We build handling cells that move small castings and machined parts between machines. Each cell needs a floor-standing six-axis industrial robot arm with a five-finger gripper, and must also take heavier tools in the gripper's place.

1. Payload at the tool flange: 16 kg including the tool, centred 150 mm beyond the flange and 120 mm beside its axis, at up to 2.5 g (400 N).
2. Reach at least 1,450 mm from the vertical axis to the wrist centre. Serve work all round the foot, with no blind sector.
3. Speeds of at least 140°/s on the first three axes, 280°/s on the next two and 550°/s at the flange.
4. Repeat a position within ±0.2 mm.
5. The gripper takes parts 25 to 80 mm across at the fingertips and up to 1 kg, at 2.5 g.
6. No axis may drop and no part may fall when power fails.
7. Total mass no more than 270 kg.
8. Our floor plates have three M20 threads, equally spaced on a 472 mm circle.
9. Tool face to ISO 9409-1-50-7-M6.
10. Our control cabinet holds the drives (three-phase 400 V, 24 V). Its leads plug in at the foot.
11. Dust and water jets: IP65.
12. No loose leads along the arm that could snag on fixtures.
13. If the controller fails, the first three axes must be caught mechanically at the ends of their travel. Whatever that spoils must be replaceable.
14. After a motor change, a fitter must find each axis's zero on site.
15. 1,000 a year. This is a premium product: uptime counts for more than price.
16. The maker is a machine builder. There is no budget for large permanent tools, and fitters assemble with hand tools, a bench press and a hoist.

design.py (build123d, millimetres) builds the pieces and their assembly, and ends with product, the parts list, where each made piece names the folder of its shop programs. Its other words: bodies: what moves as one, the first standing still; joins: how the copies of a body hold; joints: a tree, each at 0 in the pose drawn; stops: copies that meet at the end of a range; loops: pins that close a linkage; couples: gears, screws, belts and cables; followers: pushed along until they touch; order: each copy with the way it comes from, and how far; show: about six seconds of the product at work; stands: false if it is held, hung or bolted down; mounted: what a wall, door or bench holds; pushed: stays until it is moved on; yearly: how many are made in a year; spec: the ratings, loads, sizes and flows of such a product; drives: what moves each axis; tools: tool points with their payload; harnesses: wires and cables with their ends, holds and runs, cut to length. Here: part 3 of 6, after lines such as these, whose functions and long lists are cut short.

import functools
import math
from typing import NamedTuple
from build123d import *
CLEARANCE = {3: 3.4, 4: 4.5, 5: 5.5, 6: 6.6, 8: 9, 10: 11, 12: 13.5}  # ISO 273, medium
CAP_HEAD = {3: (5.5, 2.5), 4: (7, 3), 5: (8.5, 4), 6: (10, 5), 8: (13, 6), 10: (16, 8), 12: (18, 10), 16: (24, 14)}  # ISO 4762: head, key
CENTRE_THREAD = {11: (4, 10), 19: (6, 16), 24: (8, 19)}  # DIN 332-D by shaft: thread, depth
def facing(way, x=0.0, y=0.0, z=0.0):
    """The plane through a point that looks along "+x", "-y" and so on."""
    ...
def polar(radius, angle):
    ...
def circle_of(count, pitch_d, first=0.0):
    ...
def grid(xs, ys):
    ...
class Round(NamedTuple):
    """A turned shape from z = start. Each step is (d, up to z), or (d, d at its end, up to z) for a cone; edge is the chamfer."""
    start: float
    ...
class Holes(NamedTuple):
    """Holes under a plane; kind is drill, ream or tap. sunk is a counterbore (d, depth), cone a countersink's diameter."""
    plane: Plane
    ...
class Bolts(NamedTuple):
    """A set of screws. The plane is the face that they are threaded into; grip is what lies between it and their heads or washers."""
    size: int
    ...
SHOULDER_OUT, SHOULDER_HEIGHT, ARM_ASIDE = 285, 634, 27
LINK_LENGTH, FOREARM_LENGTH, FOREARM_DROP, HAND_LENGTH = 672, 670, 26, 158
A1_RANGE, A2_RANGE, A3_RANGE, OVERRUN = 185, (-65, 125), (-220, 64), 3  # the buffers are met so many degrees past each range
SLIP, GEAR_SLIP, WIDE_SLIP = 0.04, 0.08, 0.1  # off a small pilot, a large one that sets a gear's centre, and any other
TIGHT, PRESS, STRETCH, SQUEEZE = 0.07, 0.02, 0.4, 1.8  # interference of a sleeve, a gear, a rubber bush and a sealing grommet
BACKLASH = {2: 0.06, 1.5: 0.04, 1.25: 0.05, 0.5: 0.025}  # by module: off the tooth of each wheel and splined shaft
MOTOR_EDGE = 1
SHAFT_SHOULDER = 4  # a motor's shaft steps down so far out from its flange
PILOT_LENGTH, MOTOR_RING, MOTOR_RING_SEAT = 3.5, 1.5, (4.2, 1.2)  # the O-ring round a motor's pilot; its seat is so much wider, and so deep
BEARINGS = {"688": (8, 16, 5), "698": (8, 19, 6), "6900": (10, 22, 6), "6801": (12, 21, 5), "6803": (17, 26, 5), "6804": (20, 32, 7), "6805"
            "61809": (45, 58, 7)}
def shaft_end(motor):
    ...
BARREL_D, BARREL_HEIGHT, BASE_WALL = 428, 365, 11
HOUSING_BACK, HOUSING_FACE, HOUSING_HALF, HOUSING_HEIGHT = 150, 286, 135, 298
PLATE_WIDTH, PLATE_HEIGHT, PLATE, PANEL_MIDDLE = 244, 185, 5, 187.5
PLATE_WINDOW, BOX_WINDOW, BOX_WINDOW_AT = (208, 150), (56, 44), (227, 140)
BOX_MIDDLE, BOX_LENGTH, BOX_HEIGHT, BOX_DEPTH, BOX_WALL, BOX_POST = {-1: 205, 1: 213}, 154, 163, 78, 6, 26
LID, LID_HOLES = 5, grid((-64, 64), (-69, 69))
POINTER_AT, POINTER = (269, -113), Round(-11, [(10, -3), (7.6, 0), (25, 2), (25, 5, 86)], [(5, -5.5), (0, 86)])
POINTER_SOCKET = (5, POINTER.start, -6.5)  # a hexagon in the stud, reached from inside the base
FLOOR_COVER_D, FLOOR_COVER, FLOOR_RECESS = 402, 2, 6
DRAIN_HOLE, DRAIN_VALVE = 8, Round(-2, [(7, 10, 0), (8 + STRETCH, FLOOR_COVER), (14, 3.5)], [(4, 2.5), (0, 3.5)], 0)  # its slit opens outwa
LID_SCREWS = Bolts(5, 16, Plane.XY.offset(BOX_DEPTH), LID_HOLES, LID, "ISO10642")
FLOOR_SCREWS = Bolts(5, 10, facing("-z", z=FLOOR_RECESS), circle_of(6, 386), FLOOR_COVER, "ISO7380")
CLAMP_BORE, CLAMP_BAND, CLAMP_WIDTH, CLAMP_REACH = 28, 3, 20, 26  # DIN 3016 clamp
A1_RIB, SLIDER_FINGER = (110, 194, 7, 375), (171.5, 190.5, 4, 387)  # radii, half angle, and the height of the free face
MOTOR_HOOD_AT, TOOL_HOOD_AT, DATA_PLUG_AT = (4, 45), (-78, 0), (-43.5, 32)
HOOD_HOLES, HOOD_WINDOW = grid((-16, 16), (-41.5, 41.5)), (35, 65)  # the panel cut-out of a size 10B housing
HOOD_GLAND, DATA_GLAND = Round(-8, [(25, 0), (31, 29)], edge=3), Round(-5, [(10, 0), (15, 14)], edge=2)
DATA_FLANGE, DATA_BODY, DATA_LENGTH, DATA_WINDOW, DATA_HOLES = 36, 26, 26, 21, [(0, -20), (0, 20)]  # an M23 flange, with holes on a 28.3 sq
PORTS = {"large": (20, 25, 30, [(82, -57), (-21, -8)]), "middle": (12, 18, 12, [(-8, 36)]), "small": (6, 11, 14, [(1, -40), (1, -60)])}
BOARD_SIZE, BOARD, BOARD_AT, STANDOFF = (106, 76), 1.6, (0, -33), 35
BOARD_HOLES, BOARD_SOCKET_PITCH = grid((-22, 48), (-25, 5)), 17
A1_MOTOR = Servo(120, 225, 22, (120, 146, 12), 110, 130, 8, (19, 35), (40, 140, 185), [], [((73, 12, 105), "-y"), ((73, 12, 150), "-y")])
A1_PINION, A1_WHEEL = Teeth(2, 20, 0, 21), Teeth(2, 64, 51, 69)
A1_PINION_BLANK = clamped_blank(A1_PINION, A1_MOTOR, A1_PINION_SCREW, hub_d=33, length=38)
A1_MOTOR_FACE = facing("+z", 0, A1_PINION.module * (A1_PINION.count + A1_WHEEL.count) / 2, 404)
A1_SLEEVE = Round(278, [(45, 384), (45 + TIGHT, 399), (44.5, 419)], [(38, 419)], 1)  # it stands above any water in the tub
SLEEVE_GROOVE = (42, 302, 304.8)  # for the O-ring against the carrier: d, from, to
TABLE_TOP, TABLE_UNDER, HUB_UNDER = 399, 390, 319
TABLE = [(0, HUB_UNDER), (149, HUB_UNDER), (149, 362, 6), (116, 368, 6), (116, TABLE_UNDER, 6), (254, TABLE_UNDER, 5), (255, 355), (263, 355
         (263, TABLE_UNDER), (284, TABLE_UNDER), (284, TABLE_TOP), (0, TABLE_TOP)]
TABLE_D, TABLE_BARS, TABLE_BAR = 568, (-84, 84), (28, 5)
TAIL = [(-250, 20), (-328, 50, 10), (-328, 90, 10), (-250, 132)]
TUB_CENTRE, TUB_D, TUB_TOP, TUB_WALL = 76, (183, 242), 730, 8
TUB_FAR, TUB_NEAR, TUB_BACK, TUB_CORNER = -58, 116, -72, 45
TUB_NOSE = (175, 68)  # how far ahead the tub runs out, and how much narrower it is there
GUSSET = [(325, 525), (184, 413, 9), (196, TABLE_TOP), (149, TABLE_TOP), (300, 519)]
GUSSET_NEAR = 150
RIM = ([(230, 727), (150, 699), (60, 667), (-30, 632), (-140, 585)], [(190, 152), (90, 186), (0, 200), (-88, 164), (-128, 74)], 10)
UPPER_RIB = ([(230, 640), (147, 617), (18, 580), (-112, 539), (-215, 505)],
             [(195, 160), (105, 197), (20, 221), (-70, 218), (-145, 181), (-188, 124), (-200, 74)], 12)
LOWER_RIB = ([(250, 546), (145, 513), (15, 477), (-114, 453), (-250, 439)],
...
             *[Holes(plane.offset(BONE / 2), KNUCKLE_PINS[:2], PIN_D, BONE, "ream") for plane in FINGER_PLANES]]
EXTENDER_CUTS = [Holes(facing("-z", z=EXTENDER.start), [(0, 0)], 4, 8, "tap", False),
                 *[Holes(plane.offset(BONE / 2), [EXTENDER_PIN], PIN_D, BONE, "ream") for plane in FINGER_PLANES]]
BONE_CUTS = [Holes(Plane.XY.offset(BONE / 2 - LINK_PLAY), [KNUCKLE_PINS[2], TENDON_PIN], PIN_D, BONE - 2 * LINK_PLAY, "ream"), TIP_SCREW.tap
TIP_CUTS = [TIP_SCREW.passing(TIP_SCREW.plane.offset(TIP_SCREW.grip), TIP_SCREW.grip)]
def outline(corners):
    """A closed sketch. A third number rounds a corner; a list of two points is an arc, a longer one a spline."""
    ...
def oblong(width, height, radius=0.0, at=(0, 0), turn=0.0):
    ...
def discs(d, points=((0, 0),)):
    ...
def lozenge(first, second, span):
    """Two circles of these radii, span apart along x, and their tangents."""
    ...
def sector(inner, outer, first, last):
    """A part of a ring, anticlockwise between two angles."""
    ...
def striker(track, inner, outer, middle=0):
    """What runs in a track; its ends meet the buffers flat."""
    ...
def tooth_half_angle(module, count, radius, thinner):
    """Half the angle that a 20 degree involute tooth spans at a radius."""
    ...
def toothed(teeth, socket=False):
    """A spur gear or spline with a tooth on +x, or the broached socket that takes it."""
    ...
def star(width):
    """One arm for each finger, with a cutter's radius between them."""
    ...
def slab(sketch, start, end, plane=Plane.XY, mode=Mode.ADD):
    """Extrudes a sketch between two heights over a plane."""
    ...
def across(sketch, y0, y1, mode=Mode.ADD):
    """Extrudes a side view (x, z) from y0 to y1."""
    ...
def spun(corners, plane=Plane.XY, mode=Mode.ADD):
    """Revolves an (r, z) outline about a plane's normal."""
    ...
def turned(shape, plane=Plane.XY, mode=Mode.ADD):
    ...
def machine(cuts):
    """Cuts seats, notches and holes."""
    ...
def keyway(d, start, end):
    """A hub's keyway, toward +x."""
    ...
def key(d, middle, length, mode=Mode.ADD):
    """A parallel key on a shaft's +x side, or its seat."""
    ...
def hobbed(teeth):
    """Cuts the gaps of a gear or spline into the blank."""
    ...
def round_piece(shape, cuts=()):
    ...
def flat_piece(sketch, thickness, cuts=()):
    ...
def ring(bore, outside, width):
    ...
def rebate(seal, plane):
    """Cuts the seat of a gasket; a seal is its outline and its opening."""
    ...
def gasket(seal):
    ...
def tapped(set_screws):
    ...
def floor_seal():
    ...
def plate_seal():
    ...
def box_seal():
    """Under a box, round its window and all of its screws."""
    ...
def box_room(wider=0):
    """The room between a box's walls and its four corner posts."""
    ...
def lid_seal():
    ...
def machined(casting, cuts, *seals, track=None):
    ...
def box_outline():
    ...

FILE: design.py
@functools.cache
def box_casting(up):
    """A side box lying on its floor; up is the way along y that is up on the robot."""
    barrel = facing("+y", -BOX_MIDDLE[-up], 0, -HOUSING_HALF)
    with BuildPart() as room:
        slab(box_room(), BOX_WALL, BOX_DEPTH)
        slab(discs(BARREL_D + 4 + 2 * BOX_WALL), -BOX_HEIGHT, BOX_HEIGHT, barrel, Mode.SUBTRACT)
    with BuildPart() as box:
        slab(box_outline(), 0, BOX_DEPTH)
        slab(discs(BARREL_D + 4), -BOX_HEIGHT, BOX_HEIGHT, barrel, Mode.SUBTRACT)
        add(room.part, mode=Mode.SUBTRACT)
        slab(oblong(*BOX_WINDOW, 10, (BOX_WINDOW_AT[0] - BOX_MIDDLE[-up], up * (BOX_WINDOW_AT[1] - PANEL_MIDDLE))), 0, BOX_WALL, mode=Mode.SUBTRACT)
    return box.part


def side_box(up, cuts):
    return machined(box_casting(up), cuts, (lid_seal(), LID_SCREWS.plane), (box_seal(), facing("-z")))


def make_motor_box():
    with BuildPart() as box:
        add(side_box(1, MOTOR_BOX_CUTS))
        slab(oblong(*HOOD_WINDOW, 5), -BOX_WALL, 0, MOTOR_HOOD_FACE, Mode.SUBTRACT)
    return box.part


def make_data_box():
    return side_box(-1, DATA_BOX_CUTS)


def make_box_lid():
    return flat_piece(box_outline(), LID, LID_CUTS)


def make_lid_gasket():
    return gasket(lid_seal())


def make_box_gasket():
    return gasket(box_seal())


def make_plate_gasket():
    return gasket(plate_seal())


def make_floor_gasket():
    return gasket(floor_seal())


def connector_plate_blank():
    with BuildSketch() as blank:
        RectangleRounded(PLATE_WIDTH, PLATE_HEIGHT, 3)
        with Locations(TOOL_HOOD_AT):
            RectangleRounded(*HOOD_WINDOW, 5, mode=Mode.SUBTRACT)
            with Locations(*HOOD_HOLES):
                Circle(CLEARANCE[4] / 2, mode=Mode.SUBTRACT)
        for hole, _, _, points in PORTS.values():
            with Locations(*points):
                Circle(hole / 2, mode=Mode.SUBTRACT)
    return blank.sketch


def make_connector_plate():
    return flat_piece(connector_plate_blank(), PLATE, PLATE_CUTS)


def floor_cover_blank():
    return discs(FLOOR_COVER_D) - discs(CLEARANCE[5], FLOOR_SCREWS.points) - discs(DRAIN_HOLE)


def make_floor_cover():
    return flat_piece(floor_cover_blank(), FLOOR_COVER)


def make_pointer():
    flats, start, end = POINTER_SOCKET
    with BuildPart() as pointer:
        turned(POINTER)
        slab(hexagon(flats), start, end, mode=Mode.SUBTRACT)
    return pointer.part


def make_resolver_board():
    return flat_piece(oblong(*BOARD_SIZE) - discs(3.2, BOARD_HOLES), BOARD)


# ---------------------------------------------------------------- column

def band(line, below, above):
    """The side view between two curves that run under and over a middle line."""
    lower, upper = ([(x, z + shift) for x, z in line] for shift in (below, above))
    return outline([lower[0], lower[1:], upper[-1], upper[-2::-1]])


def height_at(line, x):
    (x0, z0), (x1, z1) = next(pair for pair in zip(line, line[1:]) if pair[1][0] <= x)
    return z0 + (z1 - z0) * (x - x0) / (x1 - x0)


def tub(wall):
    """The tub round the A1 motor, or with a wall the room in it, which is open at the top."""
    with BuildPart() as body:
        loft([Pos(0, TUB_CENTRE, z) * lozenge(d / 2 - wall, d / 2 - wall - TUB_NOSE[1], TUB_NOSE[0]) for d, z in zip(TUB_D, (TABLE_TOP, TUB_TOP))], ruled=True)
        back, far, near = TUB_BACK + wall, TUB_FAR + wall, TUB_NEAR - wall
        slab(outline([(back, far, TUB_CORNER - wall), (SHOULDER_OUT, far), (SHOULDER_OUT, near), (0, near), (back, TUB_CENTRE)]), TABLE_TOP, TUB_TOP)
        rim = [(x, z + 3 * wall) for x, z in RIM[0]]
        foot, head = ((x + 8 - wall, z) for x, z in GUSSET[3:])
        across(outline([rim[0], rim[1:], (rim[-1][0], TABLE_TOP), foot, head]), -TABLE_D, TABLE_D, Mode.INTERSECT)
        if wall:
            spun(DRUM, DRUM_AXIS, Mode.SUBTRACT)
    return body.part


def rib(line, edge, thickness):
    with BuildPart() as body:
        (front, _), (back, _) = edge[0], edge[-1]
        far_side = [(0.85 * back, -15), (0.45 * back, RIB_FAR + 12), (-20, RIB_FAR + 8), (40, TUB_FAR + 2)]
        slab(outline([edge[0], [*edge[1:], *far_side], (front, TUB_FAR + 2)]), TABLE_TOP, TUB_TOP + 20)
        across(band(line, -thickness / 2, thickness / 2), -TABLE_D, TABLE_D, Mode.INTERSECT)
    return body.part


def rib_root(line, edge, thickness):
    """The wedge under a rib's near side, lofted through upright triangles."""
    sections = []
    for (x, y), fall in zip(edge, RIB_FALLS):
        tip, root = Vector(x, y), Vector(max(0.75 * x, 0.25 * x), TUB_CENTRE + 0.25 * (y - TUB_CENTRE))
        tip += (root - tip).normalized() * 2
        tip, root = (point + Vector(0, 0, height_at(line, point.X)) for point in (tip, root))
        sections.append(Face(Wire.make_polygon([tip - Vector(0, 0, thickness / 4), root, root - Vector(0, 0, fall)])))
    with BuildPart() as wedge:
        loft(sections)
    return wedge.part


@functools.cache
def column_casting():
    with BuildPart() as column:
        spun(TABLE)
        slab(outline(TAIL), TABLE_UNDER, TABLE_TOP)
        slab(sector(*A1_RIB[:2], 180 - A1_RIB[2], 180 + A1_RIB[2]), A1_RIB[3], TABLE_UNDER)
        for x in TABLE_BARS:
            slab(oblong(TABLE_BAR[0], TABLE_D, at=(x, 0)) & discs(TABLE_D - 2), TABLE_TOP, TABLE_TOP + TABLE_BAR[1])
        add(tub(0))
        across(outline(GUSSET), TUB_FAR, GUSSET_NEAR)
        across(outline(FIN) - discs(FIN_EYE[2], [FIN_EYE[:2]]), *FIN_SIDES)
        add([rib(*RIM), rib_root(*UPPER_RIB), rib_root(*LOWER_RIB)])
        spun(DRUM, DRUM_AXIS)
        for pip in DRUM_PIPS:
            turned(PIP, Plane(DRUM_AXIS.location * Pos(*polar(*pip))))
        slab(discs(DRUM_MOUTH_D), DRUM_LEDGE, DRUM_NEAR, DRUM_AXIS, Mode.SUBTRACT)
        add([rib(*UPPER_RIB), rib(*LOWER_RIB)])
        add(tub(TUB_WALL), mode=Mode.SUBTRACT)
        spun(DRUM_ROOM, DRUM_AXIS, Mode.SUBTRACT)
        slab(discs(DRUM_THROAT_D), 0, DRUM_NEAR + 20, DRUM_AXIS, Mode.SUBTRACT)
        slab(oblong(PLUG_WINDOW[1], PLUG_WINDOW[0], 14, (0, PLUG_WINDOW[2] + 12)), -145, -100, Plane(A2_MOTOR_FACE.location * Plane.YZ.location), Mode.SUBTRACT)
        x, width, height = DRAIN
        across(oblong(width, height, width / 2 - 1, (x, TABLE_TOP + 1 + height / 2)), TUB_NEAR, TUB_CENTRE + TUB_D[1] / 2, Mode.SUBTRACT)
        # Pads for the two motors, the gland and the harness clamp
        slab(discs(A1_MOTOR.flange[1]), -6, 0, A1_MOTOR_FACE)
        slab(discs(A1_SLEEVE.outside[0][0] + 5), TABLE_TOP, TABLE_TOP + 10, mode=Mode.SUBTRACT)
        slab(discs(A2_MOTOR.flange[1]), -4, 0, A2_MOTOR_FACE)
        slab(discs(GLAND_THREAD + 16), -12, 0, COLUMN_GLAND)
        slab(discs(CLAMP_WIDTH), -34, 0, COLUMN_CLAMP.plane)
    return column.part


def make_column():
    return machined(column_casting(), COLUMN_CUTS + MOTOR_RING_SEATS, track=A2_TRACK)


def make_a1_cable_sleeve():
    bottom, start, end = SLEEVE_GROOVE
    with BuildPart() as sleeve:
        turned(A1_SLEEVE)
        slab(discs(bottom + 10) - discs(bottom), start, end, mode=Mode.SUBTRACT)
    return sleeve.part


def gear_blank(teeth, bore):
    hub = [(bore + 3.5, teeth.start)] if teeth.start else []
    return Round(0, [*hub, (teeth.tip, teeth.end)], [(bore - PRESS, teeth.end)], 0.3)


def spur_gear(teeth, bore, blank=None):
    blank = blank or gear_blank(teeth, bore)
    with BuildPart() as gear:
        turned(blank)
        hobbed(teeth)
        keyway(bore, 0, blank.end)
    return gear.part


def make_a1_pinion():
    return spur_gear(A1_PINION, A1_MOTOR.shaft[0], A1_PINION_BLANK)


# ---------------------------------------------------------------- link arm

def link_body(wall):
    """The link arm's bar and hubs, thinning toward both ends, or with a wall the room in them."""
    slope = math.tan(math.radians(LINK_SLOPE))
    end = [((LINK_HATCH_Y + 1 - z * slope if y is None else y) + wall, z) for z, y in LINK_END]
    back = [end[0], (*end[1], 20), *[(*p, 150) for p in end[2:]]]
    back += [(y, LINK_LENGTH - z, *radius) for y, z, *radius in back[::-1]]
    with BuildPart() as bar:
        loft([Plane((0, y, 0), (0, 0, 1), (0, -1, 0)) * lozenge(LINK_HALVES[0] - less, LINK_HALVES[1] - less, LINK_LENGTH)
              for y, less in ((LINK_FACE - wall, wall), (LINK_BACK - 1, wall + LINK_TAPER))], ruled=True)
        fillet(bar.faces().sort_by(Axis.Y)[-1].edges(), LINK_EDGE)
        for z, radius, neck in zip((0, LINK_LENGTH), LINK_HUBS, (A2_NECK, A3_NECK)):
            if not wall:
                across(discs(2 * radius, [(0, z)]), LINK_BACK, neck)
        slab(outline([(0, back[0][1]), *back, (0, back[-1][1])]), -100, 100, Plane.YZ, Mode.INTERSECT)
    return bar.part

def a2_lug():
    """The lug over the shoulder, and the stop finger on its buttress."""
    (width, top, face), (broad, reach), start = A2_LUG, FINGER_BUTTRESS, 60
    with BuildPart() as lug:
        across(outline([(-broad / 2, start), (broad / 2, start), (broad / 2, reach, LUG_ROOT), (width / 2, reach, LUG_ROOT), (width / 2, top - width / 2),
                        [(0, top), (-width / 2, top - width / 2)], (-width / 2, reach, LUG_ROOT), (-broad / 2, reach, LUG_ROOT)]), LINK_FACE, face)
        across(striker(A2_TRACK, *A2_FINGER[:2], 90), face, A2_FINGER[2])
        fillet(lug.faces().filter_by(Axis.Y).sort_by(Axis.Y)[1].inner_wires()[0].edges(), LUG_ROOT)
    return lug.part


def a3_lug():
    """The stop post and its web, blended into a patch of the wall."""
    (x0, x1), (z0, z1), face = A3_LUG
    end, web = A3_LUG_WEB
    foot = oblong(x1 - x0, end - z0, LUG_EDGE / 2, ((x0 + x1) / 2, (z0 + end) / 2))
    with BuildPart() as lug:
        across(foot, LINK_FACE, face)
        slab(outline([(face, z1), (web, z1, LUG_EDGE), (web, end), (face, end)]), x0, x1, Plane.YZ, Mode.SUBTRACT)
        across(oblong(x1 - x0 + 3 * LUG_ROOT, end - z0 + 3 * LUG_ROOT, at=((x0 + x1) / 2, (z0 + end) / 2)), LINK_FACE - LINK_WALL / 2, LINK_FACE)
        fillet(lug.faces().filter_by(Axis.Y).sort_by(Axis.Y)[1].inner_wires()[0].edges(), LUG_ROOT)
    return lug.part


@functools.cache
def link_casting():
    hubs = [(0, 0), (0, LINK_LENGTH)]
    with BuildPart() as room:
        add(link_body(LINK_WALL))
        for hub, hatch, plate in zip(hubs, HATCHES, (A2_HUB_PLATE, A3_HUB_PLATE)):
            across(discs(2 * LINK_HUBS[0], [hub]), plate, LINK_FACE, Mode.SUBTRACT)
            slab(discs(2 * LINK_HUBS[0] + 10), -16, 0, hatch, Mode.SUBTRACT)
        for width, start, end, rib_at in LUG_BACKINGS:
            across(oblong(width, end - start, 10, (0, (start + end) / 2)), LINK_FACE - LUG_WALL, LINK_FACE, Mode.SUBTRACT)
            slab(oblong(2 * LUG_RIB[1], LUG_RIB[0], 4, (LINK_FACE, rib_at)), -LINK_HUBS[0], LINK_HUBS[0], Plane.YZ, Mode.SUBTRACT)
        slab(oblong(*TIE_BRIDGE, 3, TIE_BRIDGE_AT), -LINK_HUBS[0], LINK_HUBS[0], Plane.YZ, Mode.SUBTRACT)
        (thickness, width), (y, z) = TIE_BRIDGE, TIE_BRIDGE_AT
        horn = oblong(width, TIE_HORN, at=(TIE_HORN_X, z + TIE_HORN / 2)) + oblong(1.5 * width, thickness, 3, (TIE_HORN_X, z + TIE_HORN))
        across(horn, y - thickness / 2, y + thickness / 2, Mode.SUBTRACT)
    with BuildPart() as link:
        add(link_body(0))
        for hatch in HATCHES:
            slab(discs(COVER_D), -6, 0, hatch)
        radius, first, last, thickness = STOP_SECTOR
        across(outline([(0, 0), polar(radius, first), [polar(radius, (first + last) / 2), polar(radius, last)]]), LINK_FACE - thickness + 1, LINK_FACE + 1)
        add([a2_lug(), a3_lug()])
        across(striker(A2_TRACK, *A2_FINGER[:2], 90), LINK_FACE, A2_FINGER[2])
        add(room.part, mode=Mode.SUBTRACT)
        for face in GAUGE_FACES:
            slab(discs(18), -18, 0, face)
        for hub, plate in zip(hubs, (A2_HUB_PLATE, A3_HUB_PLATE)):
            across(discs(HATCH_D, [hub]), LINK_BACK, plate, Mode.SUBTRACT)
    return link.part


def hatch_seal():
    return discs(HATCH_D + 15), discs(HATCH_D)


def make_link_arm():
    return machined(link_casting(), LINK_CUTS + LINK_SIDE_HOLES, *[(hatch_seal(), hatch) for hatch in HATCHES])


def clamp_ring_blank():
    return discs(CLAMP_RING[1]) - discs(CLAMP_RING[0]) - discs(CLEARANCE[10], A2_OUTPUT_SCREWS.points)


def make_clamp_ring():
    return flat_piece(clamp_ring_blank(), CLAMP_RING[2])


def cover_blank():
    return discs(COVER_D) - discs(CLEARANCE[4], COVER_SCREWS[0].points)


def make_shoulder_cover():
    return flat_piece(cover_blank() - discs(GLAND_THREAD + 0.4, [COVER_GLAND_AT]), COVER)


def make_elbow_cover():
    return flat_piece(cover_blank(), COVER)


def make_cover_gasket():
    return gasket(hatch_seal())


# ---------------------------------------------------------------- forearm

def arm_section(x, half, top, bottom, side_crown, crown, radius, wall):
    """Four crowned sides, tangent to four round corners."""
    half, high, middle, radius = half - wall, (top - bottom) / 2 - wall, (top + bottom) / 2, max(radius - wall, 3)
    corner = Vector(half - side_crown - radius, high - crown - radius)

    def touch(apex):
        reach = corner - apex
        centre = apex - apex.normalized() * (reach.length ** 2 - radius ** 2) / (2 * (-reach.dot(apex.normalized()) - radius))
        return (corner - centre).normalized()

    side, roof = touch(Vector(half, 0)), touch(Vector(0, high))
    quarter = [corner + way * radius for way in (side, (side + roof).normalized(), roof)]
    points = []
    for sy, sz, apex in ((1, 1, (0, high)), (-1, 1, (-half, 0)), (-1, -1, (0, -high)), (1, -1, (half, 0))):
        points += [*[(sy * p.X, sz * p.Y + middle) for p in quarter[::sy * sz]], (apex[0], apex[1] + middle)]
    points.append(points[0])
    return Plane.YZ.offset(x) * outline([points[0], *[points[k:k + 2] for k in range(1, 16, 2)]])


def diamond(wall):
    """The elbow motor's pocket, or with a wall the metal behind it."""
    floor = Plane.XZ.offset(-A3_MOTOR_Y + (A3_WALL if wall else 0)) * oblong(POCKET_FLOOR + 2 * wall, POCKET_FLOOR + 2 * wall, 7, turn=45)
    mouth = Plane.XZ.offset(-56) * oblong(POCKET_MOUTH + 3 * wall, POCKET_MOUTH + 3 * wall, 3, (POCKET_SHIFT, 0), 45)
    with BuildPart() as pocket:
        loft([floor, mouth], ruled=True)
    return pocket.part


@functools.cache
def forearm_casting():
    shaft = facing("+x", z=-FOREARM_DROP)
    with BuildPart() as room:
        loft([arm_section(*row, ARM_WALL) for row in ARM_ROWS])
        slab(oblong(400, 400), ARM_BACK, MOTOR_PLATE_SEAT + LEDGE, shaft, Mode.SUBTRACT)
        add(diamond(ARM_WALL), mode=Mode.SUBTRACT)
        slab(oblong(200, 200, at=(0, -100)) + discs(BEARING_WEB[2]), *BEARING_WEB[:2], shaft, Mode.SUBTRACT)
        slab(oblong(FRONT_WEB[2], 200) + discs(FRONT_BOSS[0]), *FRONT_WEB[:2], shaft, Mode.SUBTRACT)
        for face in TUBE_LUGS:
            slab(discs(TUBE_LUG[0]) - discs(TUBE_HOLE), face - TUBE_LUG[1], face, CABLE_TUBE_AXIS, Mode.SUBTRACT)
    with BuildPart() as arm:
        loft([arm_section(*row, 0) for row in ARM_ROWS])
        turned(Round(WRIST_JOINT - ARM_FLANGE, [(WRIST_D, WRIST_JOINT)], edge=0), shaft)
        turned(ELBOW_DRUM, facing("+y"))
        across(outline(ELBOW_LUG), *ELBOW_LUG_Y)
        across(Rot(0, 0, A3_RANGE[1] + OVERRUN) * outline(FOLD_LUG), *FOLD_LUG_Y)
        for hole in BELT_PORTS:
            slab(discs(hole.d + 10), -7, 0, hole.plane)
        for x, length, width, top in ARM_PADS:
            slab(discs(length, [(x, 0)]) if length == width else oblong(length, width, 11, (x, 0)), top - 45, top)
        turned(ARM_HORN[1], facing("-z", ARM_HORN[0]))
        face, hole, _, wall = GROMMETS["side"]  # its boss lies aslant, and runs on until it is closed all round in the side wall
        slab(discs(hole + 2 * GROMMET_BOSS), -wall - GROMMET_RELIEF, -wall, face)
        add(diamond(0), mode=Mode.SUBTRACT)
        add(room.part, mode=Mode.SUBTRACT)
        for face, hole, _, wall in GROMMETS.values():
            slab(discs(hole + 1), -wall - GROMMET_RELIEF, GROMMET_RELIEF, face, Mode.SUBTRACT)
            slab(discs(hole + 2 * GROMMET_BOSS), -wall, 0, face)
        slab(discs(100), WRIST_JOINT - 2 * ARM_FLANGE, WRIST_JOINT, shaft, Mode.SUBTRACT)
        across(discs(GEAR_PLATE_HOLE), ELBOW_DRUM.start, -36, Mode.SUBTRACT)
        across(discs(COUNTER_WHEEL.tip + 4, [COUNTER_AT]), -61, -36, Mode.SUBTRACT)
        slab(oblong(*BELT_WINDOW, 22, (0, MOTOR_PLATE_Z)), ARM_BACK, MOTOR_PLATE_SEAT + LEDGE + 18, Plane.YZ, Mode.SUBTRACT)
        slab(oblong(200, 400), ARM_BACK, ARM_BACK + MOTOR_PLATE_PROUD, Plane.YZ, Mode.SUBTRACT)
        slab(oblong(200, 200, at=(0, ARM_STEP_Z - 100)), ARM_BACK, ARM_BACK + ARM_STEP + MOTOR_PLATE_PROUD, Plane.YZ, Mode.SUBTRACT)
    return arm.part


def motor_plate_outline(play=0.0):
    return oblong(MOTOR_PLATE_SIZE[0] - play, MOTOR_PLATE_SIZE[1] - play, 16, (0, MOTOR_PLATE_Z))


def make_forearm():
    with BuildPart() as arm:
        add(forearm_casting())
        slab(motor_plate_outline(), ARM_BACK, MOTOR_PLATE_SEAT, Plane.YZ, Mode.SUBTRACT)
        machine(FOREARM_CUTS)
    return arm.part


def slide_middle(inward):
    return inward * (MOTOR_SLIDE[0] - MOTOR_SLIDE[1]) / 2


def sliding(inward, d, points=((0, 0),)):
    """Slots that let a pilot or screws move with a belt motor."""
    with BuildSketch() as slots:
        with Locations(*[(x, y + slide_middle(inward)) for x, y in points]):
            SlotCenterToCenter(sum(MOTOR_SLIDE), d, rotation=90)
    return slots.sketch


def nut_frame_pocket(inward):
    return oblong(NUT_FRAME[0] + 0.6, NUT_FRAME[0] + sum(MOTOR_SLIDE), 4.5, (0, slide_middle(inward)))


def flange_ring_line(inward, wider=0.0):
    """The middle line of the O-ring under a wrist motor's flange, or an outline so far outside it."""
    span, radius = 2 * WRIST_MOTOR_SCREWS[0].points[0][0], CLEARANCE[WRIST_MOTOR.bolt] / 2 + FLANGE_LAND + FLANGE_GROOVE[0] / 2 + wider
    return oblong(span + 2 * radius, span + 2 * radius + sum(MOTOR_SLIDE), radius, (0, slide_middle(inward)))


def nut_frame_blank():
    return oblong(NUT_FRAME[0], NUT_FRAME[0], 4.5) - discs(NUT_FRAME[1])


def make_nut_frame():
    return flat_piece(nut_frame_blank(), NUT_FRAME[2], NUT_FRAME_CUTS)


def make_motor_plate():
    with BuildPart() as plate:
        slab(motor_plate_outline(MOTOR_PLATE_PLAY), ARM_BACK, MOTOR_PLATE_SEAT, Plane.YZ)
        slab(oblong(200, 200, at=(0, ARM_STEP_Z - 100)), ARM_BACK, ARM_BACK + ARM_STEP, Plane.YZ, Mode.SUBTRACT)
        for face, bolts, inward in zip(WRIST_MOTOR_FACES, WRIST_MOTOR_SCREWS, MOTOR_INWARD):
            slab(sliding(inward, WRIST_MOTOR.pilot) + sliding(inward, CLEARANCE[bolts.size], bolts.points), ARM_BACK - MOTOR_PLATE_SEAT, 0, face, Mode.SUBTRACT)
            slab(nut_frame_pocket(inward), ARM_BACK - MOTOR_PLATE_SEAT, 0, bolts.plane, Mode.SUBTRACT)
        for face, inward in zip(WRIST_MOTOR_FACES, (*MOTOR_INWARD, 0)):
            slab(flange_ring_line(inward, FLANGE_GROOVE[0] / 2) - flange_ring_line(inward, -FLANGE_GROOVE[0] / 2), -FLANGE_GROOVE[1], 0, face, Mode.SUBTRACT)
        machine(MOTOR_PLATE_CUTS)
    return plate.part


def gear_plate_hub():
    with BuildSketch() as hub:
        Circle(GEAR_PLATE.outside[0][0] / 2)
        with Locations(COUNTER_AT):
            Circle(HUB_BULGE[0] / 2)
        for side in (1, -1):  # out and back again, which blends the two inside corners
            offset(amount=side * HUB_BULGE[1])
    return hub.sketch


@functools.cache
def gear_plate_blank():
    with BuildPart() as plate:
        turned(GEAR_PLATE._replace(edge=0))
        slab(gear_plate_hub(), GEAR_PLATE.start, GEAR_PLATE.outside[0][1])
        slab(discs(GEAR_BOSS_D, [COUNTER_AT]) & discs(GEAR_PLATE.outside[0][0] - 2), GEAR_BOSS_END, GEAR_PLATE.start)
        slab(discs(SLEEVE_BOSS[0]), SLEEVE_BOSS[1], GEAR_PLATE.start)
    return plate.part


def make_gear_plate():
    return machined(gear_plate_blank(), GEAR_PLATE_CUTS)


def gear_case_outline():
    return lozenge(*CASE_RADII, COUNTER_SPAN)


def gear_case_room():
    return discs(A3_PINION.tip + 2 * CASE_GAP) + discs(COUNTER_WHEEL.tip + 2 * CASE_GAP, [(COUNTER_SPAN, 0)])


def make_gear_case():
    with BuildPart() as case:
        slab(gear_case_outline(), CASE_UNDER, CASE_TOP)
        slab(discs(GEAR_BOSS_D, [(COUNTER_SPAN, 0)]), -GEAR_BOSS_END, CASE_UNDER)
        slab(gear_case_room(), CASE_FLOOR, CASE_TOP, mode=Mode.SUBTRACT)
        machine(GEAR_CASE_CUTS)
    return case.part


def case_lid_outline():
    return lozenge(CASE_COLLAR[1] / 2 + 0.5, CASE_RADII[1], COUNTER_SPAN)


def case_groove():
    return discs(CASE_RING[0] + 2 * CASE_GROOVE[0]) - discs(CASE_RING[0])


def make_gear_case_lid():
    _, outside, top = CASE_COLLAR
    with BuildPart() as lid:
        slab(case_lid_outline(), CASE_TOP, CASE_TOP + CASE_LID)
        slab(discs(outside), CASE_TOP + CASE_LID, top)
        slab(case_groove(), top - CASE_GROOVE[1], top, mode=Mode.SUBTRACT)
        machine(CASE_LID_CUTS)
    return lid.part


def shaft_piece(shape, d=0, keys=(), spline=None, socket=None):
    with BuildPart() as shaft:
        turned(shape)
        for middle, length in keys:
            key(d, middle, length, Mode.SUBTRACT)
        if spline:
            hobbed(spline)
            neck, start, end = spline.run_out(shape)
            slab(discs(spline.tip + 2) - discs(neck), start, end, mode=Mode.SUBTRACT)
        if socket:
            slab(toothed(socket, socket=True), socket.start, socket.end, mode=Mode.SUBTRACT)
    return shaft.part


def make_countershaft():
    return shaft_piece(COUNTERSHAFT, COUNTER_D, COUNTER_KEYS)


def make_a3_pinion():
    return spur_gear(A3_PINION, A3_MOTOR.shaft[0], A3_PINION_BLANK)


def make_counter_wheel():
    return spur_gear(COUNTER_WHEEL, COUNTER_D)


def make_counter_pinion():
    return spur_gear(COUNTER_PINION, COUNTER_D)


def make_a3_cable_sleeve():
    return round_piece(A3_SLEEVE, A3_SLEEVE_CUTS)


def make_cable_tube():
    return round_piece(CABLE_TUBE)


def make_a4_shaft():
    return shaft_piece(A4_SHAFT, spline=A4_SPLINE)


def make_a5_shaft():
    return shaft_piece(A5_SHAFT, socket=A5_SOCKET)


def make_a6_shaft():
    return shaft_piece(A6_SHAFT, 11, [A6_SHAFT_KEY], socket=A6_SOCKET)


def make_a4_steady_ring():
    return round_piece(A4_STEADY)


def make_a5_steady_ring():
    return round_piece(A5_STEADY)


def make_a6_steady_ring():
    return round_piece(A6_STEADY)


def make_coupling():
    with BuildPart() as sleeve:
        turned(COUPLING)
        keyway(WRIST_MOTOR.shaft[0], COUPLING.start, COUPLING.end)
        machine(tapped(COUPLING_SCREWS))
    return sleeve.part


def toothed_span(shape):
    """Diameter, start and end of a pulley's toothed step."""
    starts = [shape.start, *[step[-1] for step in shape.outside]]
    return next((d, start, end) for start, (d, *_, end) in zip(starts, shape.outside) if d in (ARM_PULLEY_D, WRIST_PULLEY_D, IDLER_D))


def belt_teeth(d, count):
    """The section of an HTD 5M pulley: round grooves that blend into the rim."""
    with BuildSketch() as teeth:
        Circle(d / 2)
        with PolarLocations(d / 2 - GROOVE_DEPTH + GROOVE_WIDTH / 2, count):
            Circle(GROOVE_WIDTH / 2, mode=Mode.SUBTRACT)
        fillet(teeth.vertices(), GROOVE_TIP)
    return teeth.sketch


def pulley(shape, count, cuts=(), keyed=0):
    d, start, end = toothed_span(shape)
    with BuildPart() as wheel:
        turned(shape)
        slab(discs(d + 2) - belt_teeth(d, count), start, end, mode=Mode.SUBTRACT)
        if keyed:
            keyway(keyed, shape.start, shape.end)
        machine(cuts)
    return wheel.part


def make_motor_pulley():
    return pulley(MOTOR_PULLEY, ARM_PULLEY_TEETH, tapped(MOTOR_PULLEY_SCREWS), WRIST_MOTOR.shaft[0])


def make_a4_pulley():
    return pulley(A4_PULLEY, ARM_PULLEY_TEETH, tapped(A4_PULLEY_SCREWS + RING_SCREWS))


def make_a5_pulley():
    return pulley(A5_PULLEY, ARM_PULLEY_TEETH, tapped(A5_PULLEY_SCREWS))


# ---------------------------------------------------------------- wrist

def stator_lug(leads, play=0.0):
    """The slot for a slip ring's lug, or with play the lug."""
    width, span = STATOR_LUG
    return Pos(-leads[1], 0) * lozenge((width - play) / 2, (width - play) / 2, span)


def slotted(housing, leads, seat, depth):
    with BuildPart() as piece:
        add(housing)
        slab(stator_lug(leads), 0, depth, seat, Mode.SUBTRACT)
    return piece.part

def make_wrist_housing():
    return slotted(round_piece(WRIST_HOUSING, WRIST_HOUSING_CUTS), LARGE_LEADS, STATOR_SEATS[0], WRIST_HOUSING.end - STATOR_SEATS[0].origin.Z)


def make_front_ring():
    return round_piece(FRONT_RING, FRONT_RING_CUTS)


def make_a4_hub():
    with BuildPart() as hub:
        add(round_piece(A4_HUB, A4_HUB_CUTS))
        with Locations((*HUB_PLUG_HOLE.points[0], A4_HUB.end - HUB_PLUG_HOLE.depth)):  # the drill's point runs out in the slip ring's seat
            Cone(0, PLUG_HOLE / 2, PLUG_HOLE / 2 / math.tan(math.radians(DRILL_POINT / 2)), align=(Align.CENTER, Align.CENTER, Align.MAX), mode=Mode.SUBTRACT)
    return hub.part


def make_pinion_tube():
    return round_piece(PINION_TUBE)


def make_a5_pinion_shaft():
    return shaft_piece(A5_PINION_SHAFT, spline=A5_SPLINE)


def make_a6_pinion_shaft():
    return shaft_piece(A6_PINION_SHAFT, MITRE_BORE, [(-MITRE_KEY[0], MITRE_KEY[1])], A6_SPLINE)


@functools.cache
def wrist_body_casting():
    seat = A4_HUB.end + WRIST_BODY_SCREWS.grip
    with BuildPart() as room:
        spun(CONE_ROOM, Plane.YZ)
        slab(discs(SCREW_POCKET + 10, WRIST_BODY_SCREWS.points), CONE_ROOM[0][1], -60, Plane.YZ, Mode.SUBTRACT)
    with BuildPart() as body:
        spun(WRIST_CONE, Plane.YZ)
        with BuildSketch(Plane.YZ.offset(seat)):
            with PolarLocations(math.hypot(*WRIST_BODY_SCREWS.points[0]) + SCREW_POCKET + 2, 4, 45):
                SlotOverall(3 * SCREW_POCKET, SCREW_POCKET)
        extrude(amount=80, mode=Mode.SUBTRACT)
        spun(WRIST_BELL, facing("+y"))
        add(room.part, mode=Mode.SUBTRACT)
        spun(GEAR_ROOM, facing("+y"), Mode.SUBTRACT)
        spun(NECK_ROOM, facing("+x", y=NECK_ROOM_AT), Mode.SUBTRACT)
    return body.part


def make_wrist_body():
    return slotted(machined(wrist_body_casting(), WRIST_BODY_CUTS), SMALL_LEADS, STATOR_SEATS[1], SMALL_SLIP_RING[3])


def stator_keeper_blank():
    return discs(STATOR_KEEPER[1]) - discs(STATOR_KEEPER[0]) - discs(CLEARANCE[3], STATOR_SCREWS.points)


def make_stator_keeper():
    return flat_piece(stator_keeper_blank(), STATOR_KEEPER[2])


@functools.cache
def fork_casting():
    with BuildPart() as fork:
        loft([Plane.YZ.offset(x) * oblong(near - far, height, radius, ((near + far) / 2, 0)) for x, near, far, height, radius in FORK_ROWS])
        _, near, far, height, radius = FORK_ROWS[0]
        revolve(Plane.YZ * outline([(far, 0), (near, 0), (near, -height / 2, radius), (far, -height / 2, radius)]), Axis.Y, 180)
        turned(FORK_NOSE, Plane.YZ)
        across(lozenge(*BELT_COVER, A6_BELT_SPAN), FORK_FAR, -20)
        across(oblong(2 * FORK_THROAT + 10, 140, at=(-5, 0)), FORK_GAP[0], FORK_LIP, Mode.SUBTRACT)
        across(discs(2 * FORK_RECESS[0]) + oblong(140, 140, at=(FORK_RECESS[1] - 70, 0)), FORK_LIP, FORK_GAP[1], Mode.SUBTRACT)
        for way in (-1, 1):  # room for the wrist body at both ends of A5
            spun([(r and r + 1.5, z) for r, z, *_ in WRIST_CONE], Plane(Rot(0, way * A5_RANGE, 0) * Plane.YZ.location), Mode.SUBTRACT)
    return fork.part


def belt_seal():
    lead = [(FORK_LEAD_X, FORK_LEAD[1])]
    return lozenge(*BELT_REBATE, A6_BELT_SPAN) + discs(FORK_LEAD_HOLE + 7, lead), lozenge(*BELT_ROOM, A6_BELT_SPAN) + discs(FORK_LEAD_HOLE, lead)


def make_fork():
    with BuildPart() as fork:
        add(fork_casting())
        across(lozenge(*BELT_ROOM, A6_BELT_SPAN), FORK_FAR, BELT_FLOOR, Mode.SUBTRACT)
        machine(FORK_CUTS)
        rebate(belt_seal(), BELT_COVER_SCREWS.plane)
    return fork.part


def make_a5_cap():
    return round_piece(A5_CAP, A5_CAP_CUTS)


def make_journal():
    return round_piece(JOURNAL, JOURNAL_CUTS)


def make_bevel_cartridge():
    return round_piece(CARTRIDGE, CARTRIDGE_CUTS)


def make_cross_shaft():
    return shaft_piece(CROSS_SHAFT, MITRE_BORE, CROSS_KEYS)


def make_wrist_pulley():
    return pulley(WRIST_PULLEY, WRIST_PULLEY_TEETH, WRIST_PULLEY_CUTS, MITRE_BORE)


def make_idler_pulley():
    return pulley(IDLER, IDLER_TEETH)


def make_idler_eccentric():
    return round_piece(ECCENTRIC, ECCENTRIC_CUTS)


def belt_cover_blank():
    return lozenge(*BELT_COVER, A6_BELT_SPAN) - discs(CLEARANCE[3], BELT_COVER_SCREWS.points)


def make_belt_cover():
    return flat_piece(belt_cover_blank(), COVER)


def make_belt_gasket():
    return gasket(belt_seal())


def make_nose_ring():
    return slotted(round_piece(NOSE_RING, NOSE_RING_CUTS), SMALL_LEADS, STATOR_SEATS[2], SMALL_SLIP_RING[3])


def make_tool_flange():
    return round_piece(TOOL_FLANGE, TOOL_FLANGE_CUTS)


# ---------------------------------------------------------------- gripper

def plug_slot():
    """The actuator's plug passes the adapter's floor here"""
    with BuildSketch() as slot:
        with Locations((FLANGE_LEAD[0] + 4, FLANGE_LEAD[1])):
            SlotCenterToCenter(8, 7)
    return slot.sketch


def make_gripper_adapter():
    with BuildPart() as adapter:
        turned(ADAPTER)
        slab(plug_slot(), 0, ADAPTER.inside[0][1], mode=Mode.SUBTRACT)
        machine(ADAPTER_CUTS)
    return adapter.part


def make_gripper_mount():
    return round_piece(MOUNT, MOUNT_CUTS)


def posts():
    with BuildSketch() as sketch:
        with PolarLocations(POST_FROM, FINGERS):
            Rectangle(GRIPPER_D / 2 - POST_FROM + 1, BONE, align=(Align.MIN, Align.CENTER))
    return sketch.sketch


def make_gripper_body():
    with BuildPart() as body:
        turned(PALM)
        slab(discs(GRIPPER_D + 10) - posts(), GUIDE_TOP, PALM.end, mode=Mode.SUBTRACT)
        slab(discs(GRIPPER_D + 10) - posts() - star(BONE), PALM_FACE, GUIDE_TOP, mode=Mode.SUBTRACT)
        machine(PALM_CUTS)
    return body.part


def make_extender():
    with BuildPart() as spider:
        turned(EXTENDER)
        slab(discs(GRIPPER_D) - star(BONE - 2 * LINK_PLAY), EXTENDER.outside[0][1], EXTENDER.end, mode=Mode.SUBTRACT)
        machine(EXTENDER_CUTS)
    return spider.part


def strap(pins):
    with BuildPart() as plate:
        with BuildSketch():
            with Locations((pins[0][0], (pins[0][1] + pins[-1][1]) / 2)):
                SlotCenterToCenter(pins[-1][1] - pins[0][1], LINK_WIDTH, rotation=90)
            with Locations(*pins):
                Circle(PIN_D / 2, mode=Mode.SUBTRACT)
        extrude(amount=LINK_PLATE)
    return plate.part


def make_knuckle_plate():
    return strap(KNUCKLE_PINS)


def make_tendon_link():
    return strap([EXTENDER_PIN, TENDON_PIN])


def tip_key(play=0.0, stem=4.5):
    (x, z), (head, neck) = TIP_KEY_AT, TIP_KEY
    return discs(head + play, [TIP_KEY_AT]) + oblong(neck + play, stem, at=(x, z + stem / 2))


def make_finger_bone():
    with BuildPart() as bone:
        slab(outline(BONE_OUTLINE) - tip_key(TIP_KEY_PLAY), LINK_PLAY - BONE / 2, BONE / 2 - LINK_PLAY)
        machine(BONE_CUTS)
    return bone.part


@functools.cache
def tip_moulding():
    with BuildPart() as tip:
        with BuildSketch(TIP_PARTING):
            add(outline(TIP_OUTLINE) + tip_key())
        extrude(amount=TIP_WIDTH, taper=TIP_DRAFT)
        extrude(TIP_PARTING * outline(TIP_WINDOW), TIP_WIDTH, taper=-TIP_DRAFT, mode=Mode.SUBTRACT)
    return tip.part


def make_finger_tip():
    return machined(tip_moulding(), TIP_CUTS)


def make_finger_pad():
    heel, point = map(Vector, PAD_FACE)
    with BuildPart() as pad:
        with BuildSketch(TIP_PARTING):
            add(outline([PAD_FACE[0], *[(x + 3, z) for x, z in PAD_FACE], PAD_FACE[1]]))
            with Locations(*[heel + (point - heel) * ((k + 3) / (TIP_RIDGES + 4)) - Vector(0.7, 0) for k in range(TIP_RIDGES)]):
                Circle(1.2, mode=Mode.SUBTRACT)
        extrude(amount=TIP_WIDTH, taper=TIP_DRAFT)
        add(tip_moulding(), mode=Mode.SUBTRACT)
    return pad.part


def make_finger_liner():
    window = TIP_PARTING * outline(TIP_WINDOW)
    opening = offset(window, -LINER_WALL)
    with BuildPart() as liner:
        extrude(window, TIP_WIDTH, taper=-TIP_DRAFT)
        extrude(opening, TIP_WIDTH, taper=-TIP_DRAFT, mode=Mode.SUBTRACT)
    return liner.part


# ---------------------------------------------------------------- bought parts

@functools.cache
def screw(standard, size, length):
    head, socket = CAP_HEAD[size]
    with BuildPart() as bolt:
        if standard == "ISO4762":
            top = size
            turned(Round(-length, [(size, 0), (head, top)], edge=size / 12))
        elif standard == "ISO7380":
            top, socket = 0.55 * size, 0.62 * size
            turned(Round(-length, [(size, 0), (1.9 * size, 0.15 * size), (1.9 * size, size, top)], edge=0))
        else:
            top, socket = 0, 0.62 * size
            turned(Round(-length, [(size, -0.62 * size), (size, 2.24 * size, 0)], edge=0))
        with BuildSketch(Plane.XY.offset(top)):
            RegularPolygon(socket / 2, 6, major_radius=False)
        extrude(amount=-0.45 * size, mode=Mode.SUBTRACT)
    return bolt.part


@functools.cache
def set_screw(size):
    with BuildPart() as bolt:
        turned(Round(-size, [(size, 0)], edge=size / 10))
        slab(hexagon(size / 2), -0.45 * size, 0, mode=Mode.SUBTRACT)
    return bolt.part


def notched_square(square, notch):
    with BuildSketch() as section:
        Rectangle(square, square)
        with GridLocations(square, square, 2, 2):
            RectangleRounded(2 * notch, 2 * notch, notch / 3, mode=Mode.SUBTRACT)
        fillet([v for v in section.vertices() if max(abs(v.X), abs(v.Y)) > square / 2 - 0.01], 2)
    return section.sketch


def rotor_shape(motor, gap=0.0):
    """Shaft, magnet drum, brake disc and resolver hub, or with a gap the room that they turn in."""
    (d, out), size, length = motor.shaft, motor.square, motor.length
    steps = [(d, -SHAFT_SHOULDER), (d + 4, 0.15 * length - gap), (0.5 * size, 0.6 * length + gap), (d + 4, 0.7 * length - gap), (0.6 * size, 0.74 * length + gap),
             (d + 4, 0.93 * length + gap)]
    return Round(-out, [(step + gap, z) for step, z in steps], edge=0 if gap else 0.5)


def motor_case(motor, grip=0):
    square, thickness = motor.square, (motor.collar or motor.flange)[2]
    with BuildPart() as case:
        slab(notched_square(motor.square, motor.notch), 0, motor.length)
        chamfer(case.faces().sort_by(Axis.Z)[-1].edges(), MOTOR_EDGE)
        for z in motor.seams:
            slab(oblong(2 * square, 2 * square) - notched_square(motor.square - 1, motor.notch), z, z + 0.8, mode=Mode.SUBTRACT)
        for side, corners, top in filter(None, (motor.flange, motor.collar)):
            with BuildPart() as plate:
                slab(oblong(side, side) & discs(corners), 0, top)
                if motor.collar:
                    fillet(plate.faces().sort_by(Axis.Z)[-1].edges(), 2 * MOTOR_EDGE)
        turned(Round(-PILOT_LENGTH, [(motor.pilot - SLIP, 1)]))
        if motor.knob:
            turned(Round(motor.length - 3, motor.knob, edge=2))
        for (mouth, way), d in zip(motor.sockets, (21, 15)):
            plane = facing(way, *mouth)
            slab(discs(d), -26, 0, plane)
            if way != "-x":  # an angled socket stands on a foot
                root = plane.offset(-18).origin
                inward = Vector(-root.X, 0, 0) if abs(root.X) > abs(root.Y) else Vector(0, -root.Y, 0)
                slab(discs(d - 6), 0, 0.5 * inward.length, Plane(root, z_dir=inward))
        points = circle_of(4, motor.bolt_circle, 45)
        machine([Bolts(motor.bolt, 0, Plane.XY, points, 0).passing(Plane.XY.offset(thickness), thickness, grip and thickness - grip)])
        turned(rotor_shape(motor, 0.1), mode=Mode.SUBTRACT)
    return case.part


def centre_thread(motor):
    """The thread in the shaft's end takes the screw that clamps a gear, so that the motor's bearings take none of the force"""
    return Holes(shaft_end(motor), [(0, 0)], *CENTRE_THREAD[motor.shaft[0]], "tap", False)


def motor_rotor(motor):
    d, out = motor.shaft
    with BuildPart() as rotor:
        turned(rotor_shape(motor))
        key(d, *(motor.key or (-out / 2 - 3, out - 10)))
        machine([centre_thread(motor)])
    return rotor.part


def reducer_part(shape, cuts=(), wheel=None, keyed=(), o_ring=0):
    """Case, output or input of a bought reducer."""
    with BuildPart() as part:
        turned(shape)
        machine(cuts)
        if wheel:
            slab(toothed(wheel) - discs(shape.inside[0][0] + 2), wheel.start, wheel.end)
        if keyed:
            key(*keyed, Mode.SUBTRACT)
        if o_ring:
            slab(discs(o_ring + 10) - discs(o_ring), -4.4, -1.6, mode=Mode.SUBTRACT)
    return part.part


def a2_input_gear():
    with BuildPart() as gear:
        turned(A2_INPUT)
        keyway(A2_MOTOR.shaft[0], A2_INPUT.start, A2_INPUT.inside[0][1])
    return gear.part


def a4_wave_generator():
    with BuildPart() as hollow:
        turned(A4_INPUT)
        slab(toothed(A4_SPLINE, socket=True) + discs(A4_SPLINE.tip - 2), A4_INPUT.start, A4_SPLINE.end - FOREARM_LENGTH + 0.2, mode=Mode.SUBTRACT)
    return hollow.part


def bevel_gear(count, mate, hub, set_screws, keyed=0):
    """A straight bevel gear with its cone's apex at the origin and a tooth on +x."""
    cone = math.atan2(count, mate)
    pitch = Vector(BEVEL_MODULE * count / 2, 0, BEVEL_MODULE * mate / 2)
    outward, toe = Vector(math.cos(cone), 0, -math.sin(cone)), 1 - BEVEL_FACE
    tip, under = pitch + outward * BEVEL_MODULE, pitch - outward * 2.4 * BEVEL_MODULE
    virtual = count / math.cos(cone)
    back_r = BEVEL_MODULE * virtual / 2
    flank = [polar(r, 180 / virtual - tooth_half_angle(BEVEL_MODULE, virtual, r, BACKLASH[BEVEL_MODULE]))
             for r in (back_r + k * BEVEL_MODULE for k in (-1.25, -0.75, -0.35, 0, 0.4, 0.8, 1.2))]
    gap = [pitch + outward * (x - back_r) + Vector(0, side * y, 0) for side in (1, -1) for x, y in flank[::side]]
    with BuildPart() as cutter:
        loft([Face(Wire.make_polygon([p * size for p in gap])) for size in (toe - 0.1, 1.1)], ruled=True)
    with BuildPart() as gear:
        spun([(p.X, p.Z) for p in (tip, under, under * toe, tip * toe)])
        turned(hub._replace(inside=()))
        spun([(0, hub.start), (under.X * toe, under.Z * toe if under.Z * toe > hub.start else hub.start), (under.X, under.Z), (0, under.Z)])
        with PolarLocations(0, count, 180 / count):
            add(cutter.part, mode=Mode.SUBTRACT)
        turned(Round(0, hub.inside, edge=0), mode=Mode.SUBTRACT)
        if keyed:
            keyway(keyed, 0, hub.end)
        machine(tapped(set_screws))
    return gear.part


@functools.cache
def bearing(name, outer):
    bore, outside, width = BEARINGS[name]
    race = 0.32 * (outside - bore)
    return ring(bore + race + 0.4, outside, width) if outer else ring(bore, bore + race, width)


def main_bearing(outer):
    """A ring of A4's crossed roller bearing, with its mounting holes."""
    (bore, outside, width), face = A4_BEARING, Plane.XY.offset(A4_BEARING[2])
    rollers = sum(math.hypot(*bolts.points[0]) for bolts in (A4_HUB_SCREWS, A4_BEARING_SCREWS))
    if outer:
        return machined(ring(rollers + 0.1, outside, width), [A4_BEARING_SCREWS.passing(face, width, width - A4_BEARING_SCREWS.grip)])
    return machined(ring(bore, rollers, width), [A4_HUB_SCREWS.passing(face, width)])


def slip_ring_track(sizes, gap=0.0):
    """The rotor's outside, or with a gap the stator's bore that it runs in."""
    _, between, _, width = sizes
    return [(between + gap, 3 - gap / 2), (between + 3 + gap, width - 3 + gap / 2), (between + gap, width)]


def slip_ring_stator(sizes, leads):
    _, _, outside, width = sizes
    with BuildPart() as stator:
        turned(Round(0, [(outside - SLIP, width)], slip_ring_track(sizes, 0.1), 0.3))
        slab(stator_lug(leads, DRIVE_PLAY) - discs(outside - 2), 0, width)
    return stator.part


def slip_ring_rotor(sizes):
    bore, between, _, width = sizes
    drive = Holes(Plane.XY.offset(width), [((bore + between) / 4, 0)], DRIVE_PIN + DRIVE_PLAY, DRIVE_HOLE_DEPTH, through=False)
    return round_piece(Round(0, slip_ring_track(sizes), [(bore + WIDE_SLIP, width)], 0.3), [drive])

def shim(name):
    bore, outside, (*_, hub) = SHIMS[name]
    return round_piece(Round(hub.end, [(outside, hub.end + SHIM)], [(bore + SLIP, hub.end + SHIM)], 0))


def flange_ring():
    """An O-ring as it lies in a groove of the motor plate."""
    line = flange_ring_line(0).wire()
    with BuildPart() as seal:
        sweep(Plane(line @ 0, z_dir=line % 0) * discs(MOTOR_RING), line)
    return seal.part


def o_ring(bore, cord=2):
    with BuildPart() as seal:
        Torus((bore + cord) / 2, cord / 2)
    return seal.part


def belt_line(wheels, over):
    """The outline that lies so far over wheels (x, y, d), which are listed anticlockwise."""
    leans = [math.degrees(math.atan2(y1 - y0, x1 - x0) - math.acos((d0 - d1) / 2 / math.hypot(x1 - x0, y1 - y0)))
             for (x0, y0, d0), (x1, y1, d1) in zip(wheels, wheels[1:] + wheels[:1])]
    corners = []
    for (x, y, d), onto, off in zip(wheels, leans[-1:] + leans, leans):
        start, *arc = [(x + dx, y + dy) for dx, dy in (polar(d / 2 + over, onto + part * ((off - onto) % 360)) for part in (0, 0.5, 1))]
        corners += [start, arc]
    return outline(corners)


def belt(d, span, width, *idlers):
    """The back of a toothed belt, whose teeth lie in the pulleys' grooves"""
    wheels = [(0, 0, d), *idlers, (span, 0, d)]
    return flat_piece(belt_line(wheels, BELT_BACK) - belt_line(wheels, 0), width)


def grommet(hole, bore, wall, squeeze=GROMMET_SQUEEZE):
    """A rubber grommet with a bead on each side of the wall."""
    return round_piece(Round(-wall - 1, [(hole + squeeze + 0.2, -wall), (hole + squeeze, 0), (hole + squeeze + 1, 1)], [(bore, 1)], 0))


def loose_key(d, length):
    with BuildPart() as piece:
        key(d, 0, length)
    return piece.part


def gland_face(hood):
    """The gland's place on a hood's lower slope."""
    _, height, straight, length, nose = hood
    return Plane((0, -(height + 3 * nose) / 8 - 2, (straight + 3 * length) / 4 - 2 * (length - straight) * 2 / (height - nose)), x_dir=(1, 0, 0),
                 z_dir=(0, straight - length, (height - nose) / 2))


def connector(hood, screws, rollers=False):
    """A heavy-duty bulkhead housing with its hood latched on."""
    width, height, straight, length, nose = hood
    with BuildPart() as plug:
        slab(outline([(-height / 2, 0), (height / 2, 0), (height / 2, straight), (nose / 2, length), (-nose / 2, length), (-height / 2, straight)]), -width / 2,
             width / 2, Plane.YZ)
        fillet(plug.edges().filter_by_position(Axis.Z, 1, length), 3)
        slab(oblong(width + 2, height + 10, 4), 0, 10 if rollers else 24)
        if rollers:
            slab(discs(18, grid((-height / 2 - 6, height / 2 + 6), (straight - 8,))), 2 - width / 2, width / 2 - 2, Plane.YZ)
        machine([screws.tapped(), Holes(gland_face(hood), [(0, 0)], HOOD_GLAND.outside[0][0], 10)])
    return plug.part


DATA_GLAND_FACE = Plane((*polar(DATA_BODY / 2, 45), DATA_LENGTH - 10), x_dir=(0, 0, 1), z_dir=(1, 1, 0))


def data_connector():
    with BuildPart() as plug:
        slab(oblong(DATA_BODY, DATA_BODY, 2, turn=45), 0, DATA_LENGTH)
        fillet(plug.faces().sort_by(Axis.Z)[-1].edges(), 1.5)
        slab(oblong(DATA_FLANGE, DATA_FLANGE, 3, turn=45), 0, 5)
        machine([DATA_PLUG_SCREWS.tapped(5), Holes(DATA_GLAND_FACE, [(0, 0)], DATA_GLAND.outside[0][0], 7)])
    return plug.part


def capped_gland(shape):
    with BuildPart() as gland:
        turned(shape._replace(edge=0))
        fillet(gland.edges().sort_by(Axis.Z)[-1], 2 * shape.edge)
    return gland.part


def port_cap(size):
    hole, d, length, _ = PORTS[size]
    with BuildPart() as cap:
        turned(Round(-PLATE - 2, [(hole - 1, hole + 3 * STRETCH, -PLATE), (hole + STRETCH, 0), (d, length)], edge=0))
        fillet(cap.edges().sort_by(Axis.Z)[-1], d / 4)
    return cap.part


def hexagon(flats):
    with BuildSketch() as sketch:
        RegularPolygon(flats / 2, 6, major_radius=False)
    return sketch.sketch


def standoff():
    with BuildPart() as post:
        slab(hexagon(5.5), 0, STANDOFF)
        slab(discs(3), -5, 0)
        slab(discs(3), STANDOFF - 8, STANDOFF, mode=Mode.SUBTRACT)
    return post.part


def cable_gland():
    with BuildPart() as gland:
        turned(GLAND)
        slab(hexagon(38) - discs(GLAND_THREAD), 0, 5)
    return gland.part


def screw_plug(d, length, _):
    with BuildPart() as plug:
        turned(Round(-length, [(d, 0)]))
        slab(hexagon(d / 2), -length / 2, 0, mode=Mode.SUBTRACT)
    return plug.part


def buffer_block(size, corner, bolts, at, edge=0):
    length, width, height = size
    with BuildPart() as block:
        slab(oblong(length, width, corner), 0, height)
        if edge:
            fillet(block.faces().sort_by(Axis.Z)[-1].edges(), edge)
        machine([bolts._replace(points=[at]).passing(Plane.XY.offset(height), height, height - bolts.grip)])
    return block.part


def harness_clamp():
    """A rubber-lined P-clamp: its screw at the origin, the harness along x."""
    middle = (CLAMP_REACH, CLAMP_BORE / 2 + CLAMP_BAND)
    with BuildPart() as clamp:
        band_section = discs(CLAMP_BORE + 2 * CLAMP_BAND, [middle]) + oblong(CLAMP_REACH + 8, CLAMP_BAND, at=(CLAMP_REACH / 2 - 5, CLAMP_BAND / 2))
        slab(band_section - discs(CLAMP_BORE, [middle]), -CLAMP_WIDTH / 2, CLAMP_WIDTH / 2, Plane.YZ)
        slab(discs(CLEARANCE[6]), 0, CLAMP_BAND, mode=Mode.SUBTRACT)
    return clamp.part


PIN_GRIP = BONE / 2 + LINK_PLATE
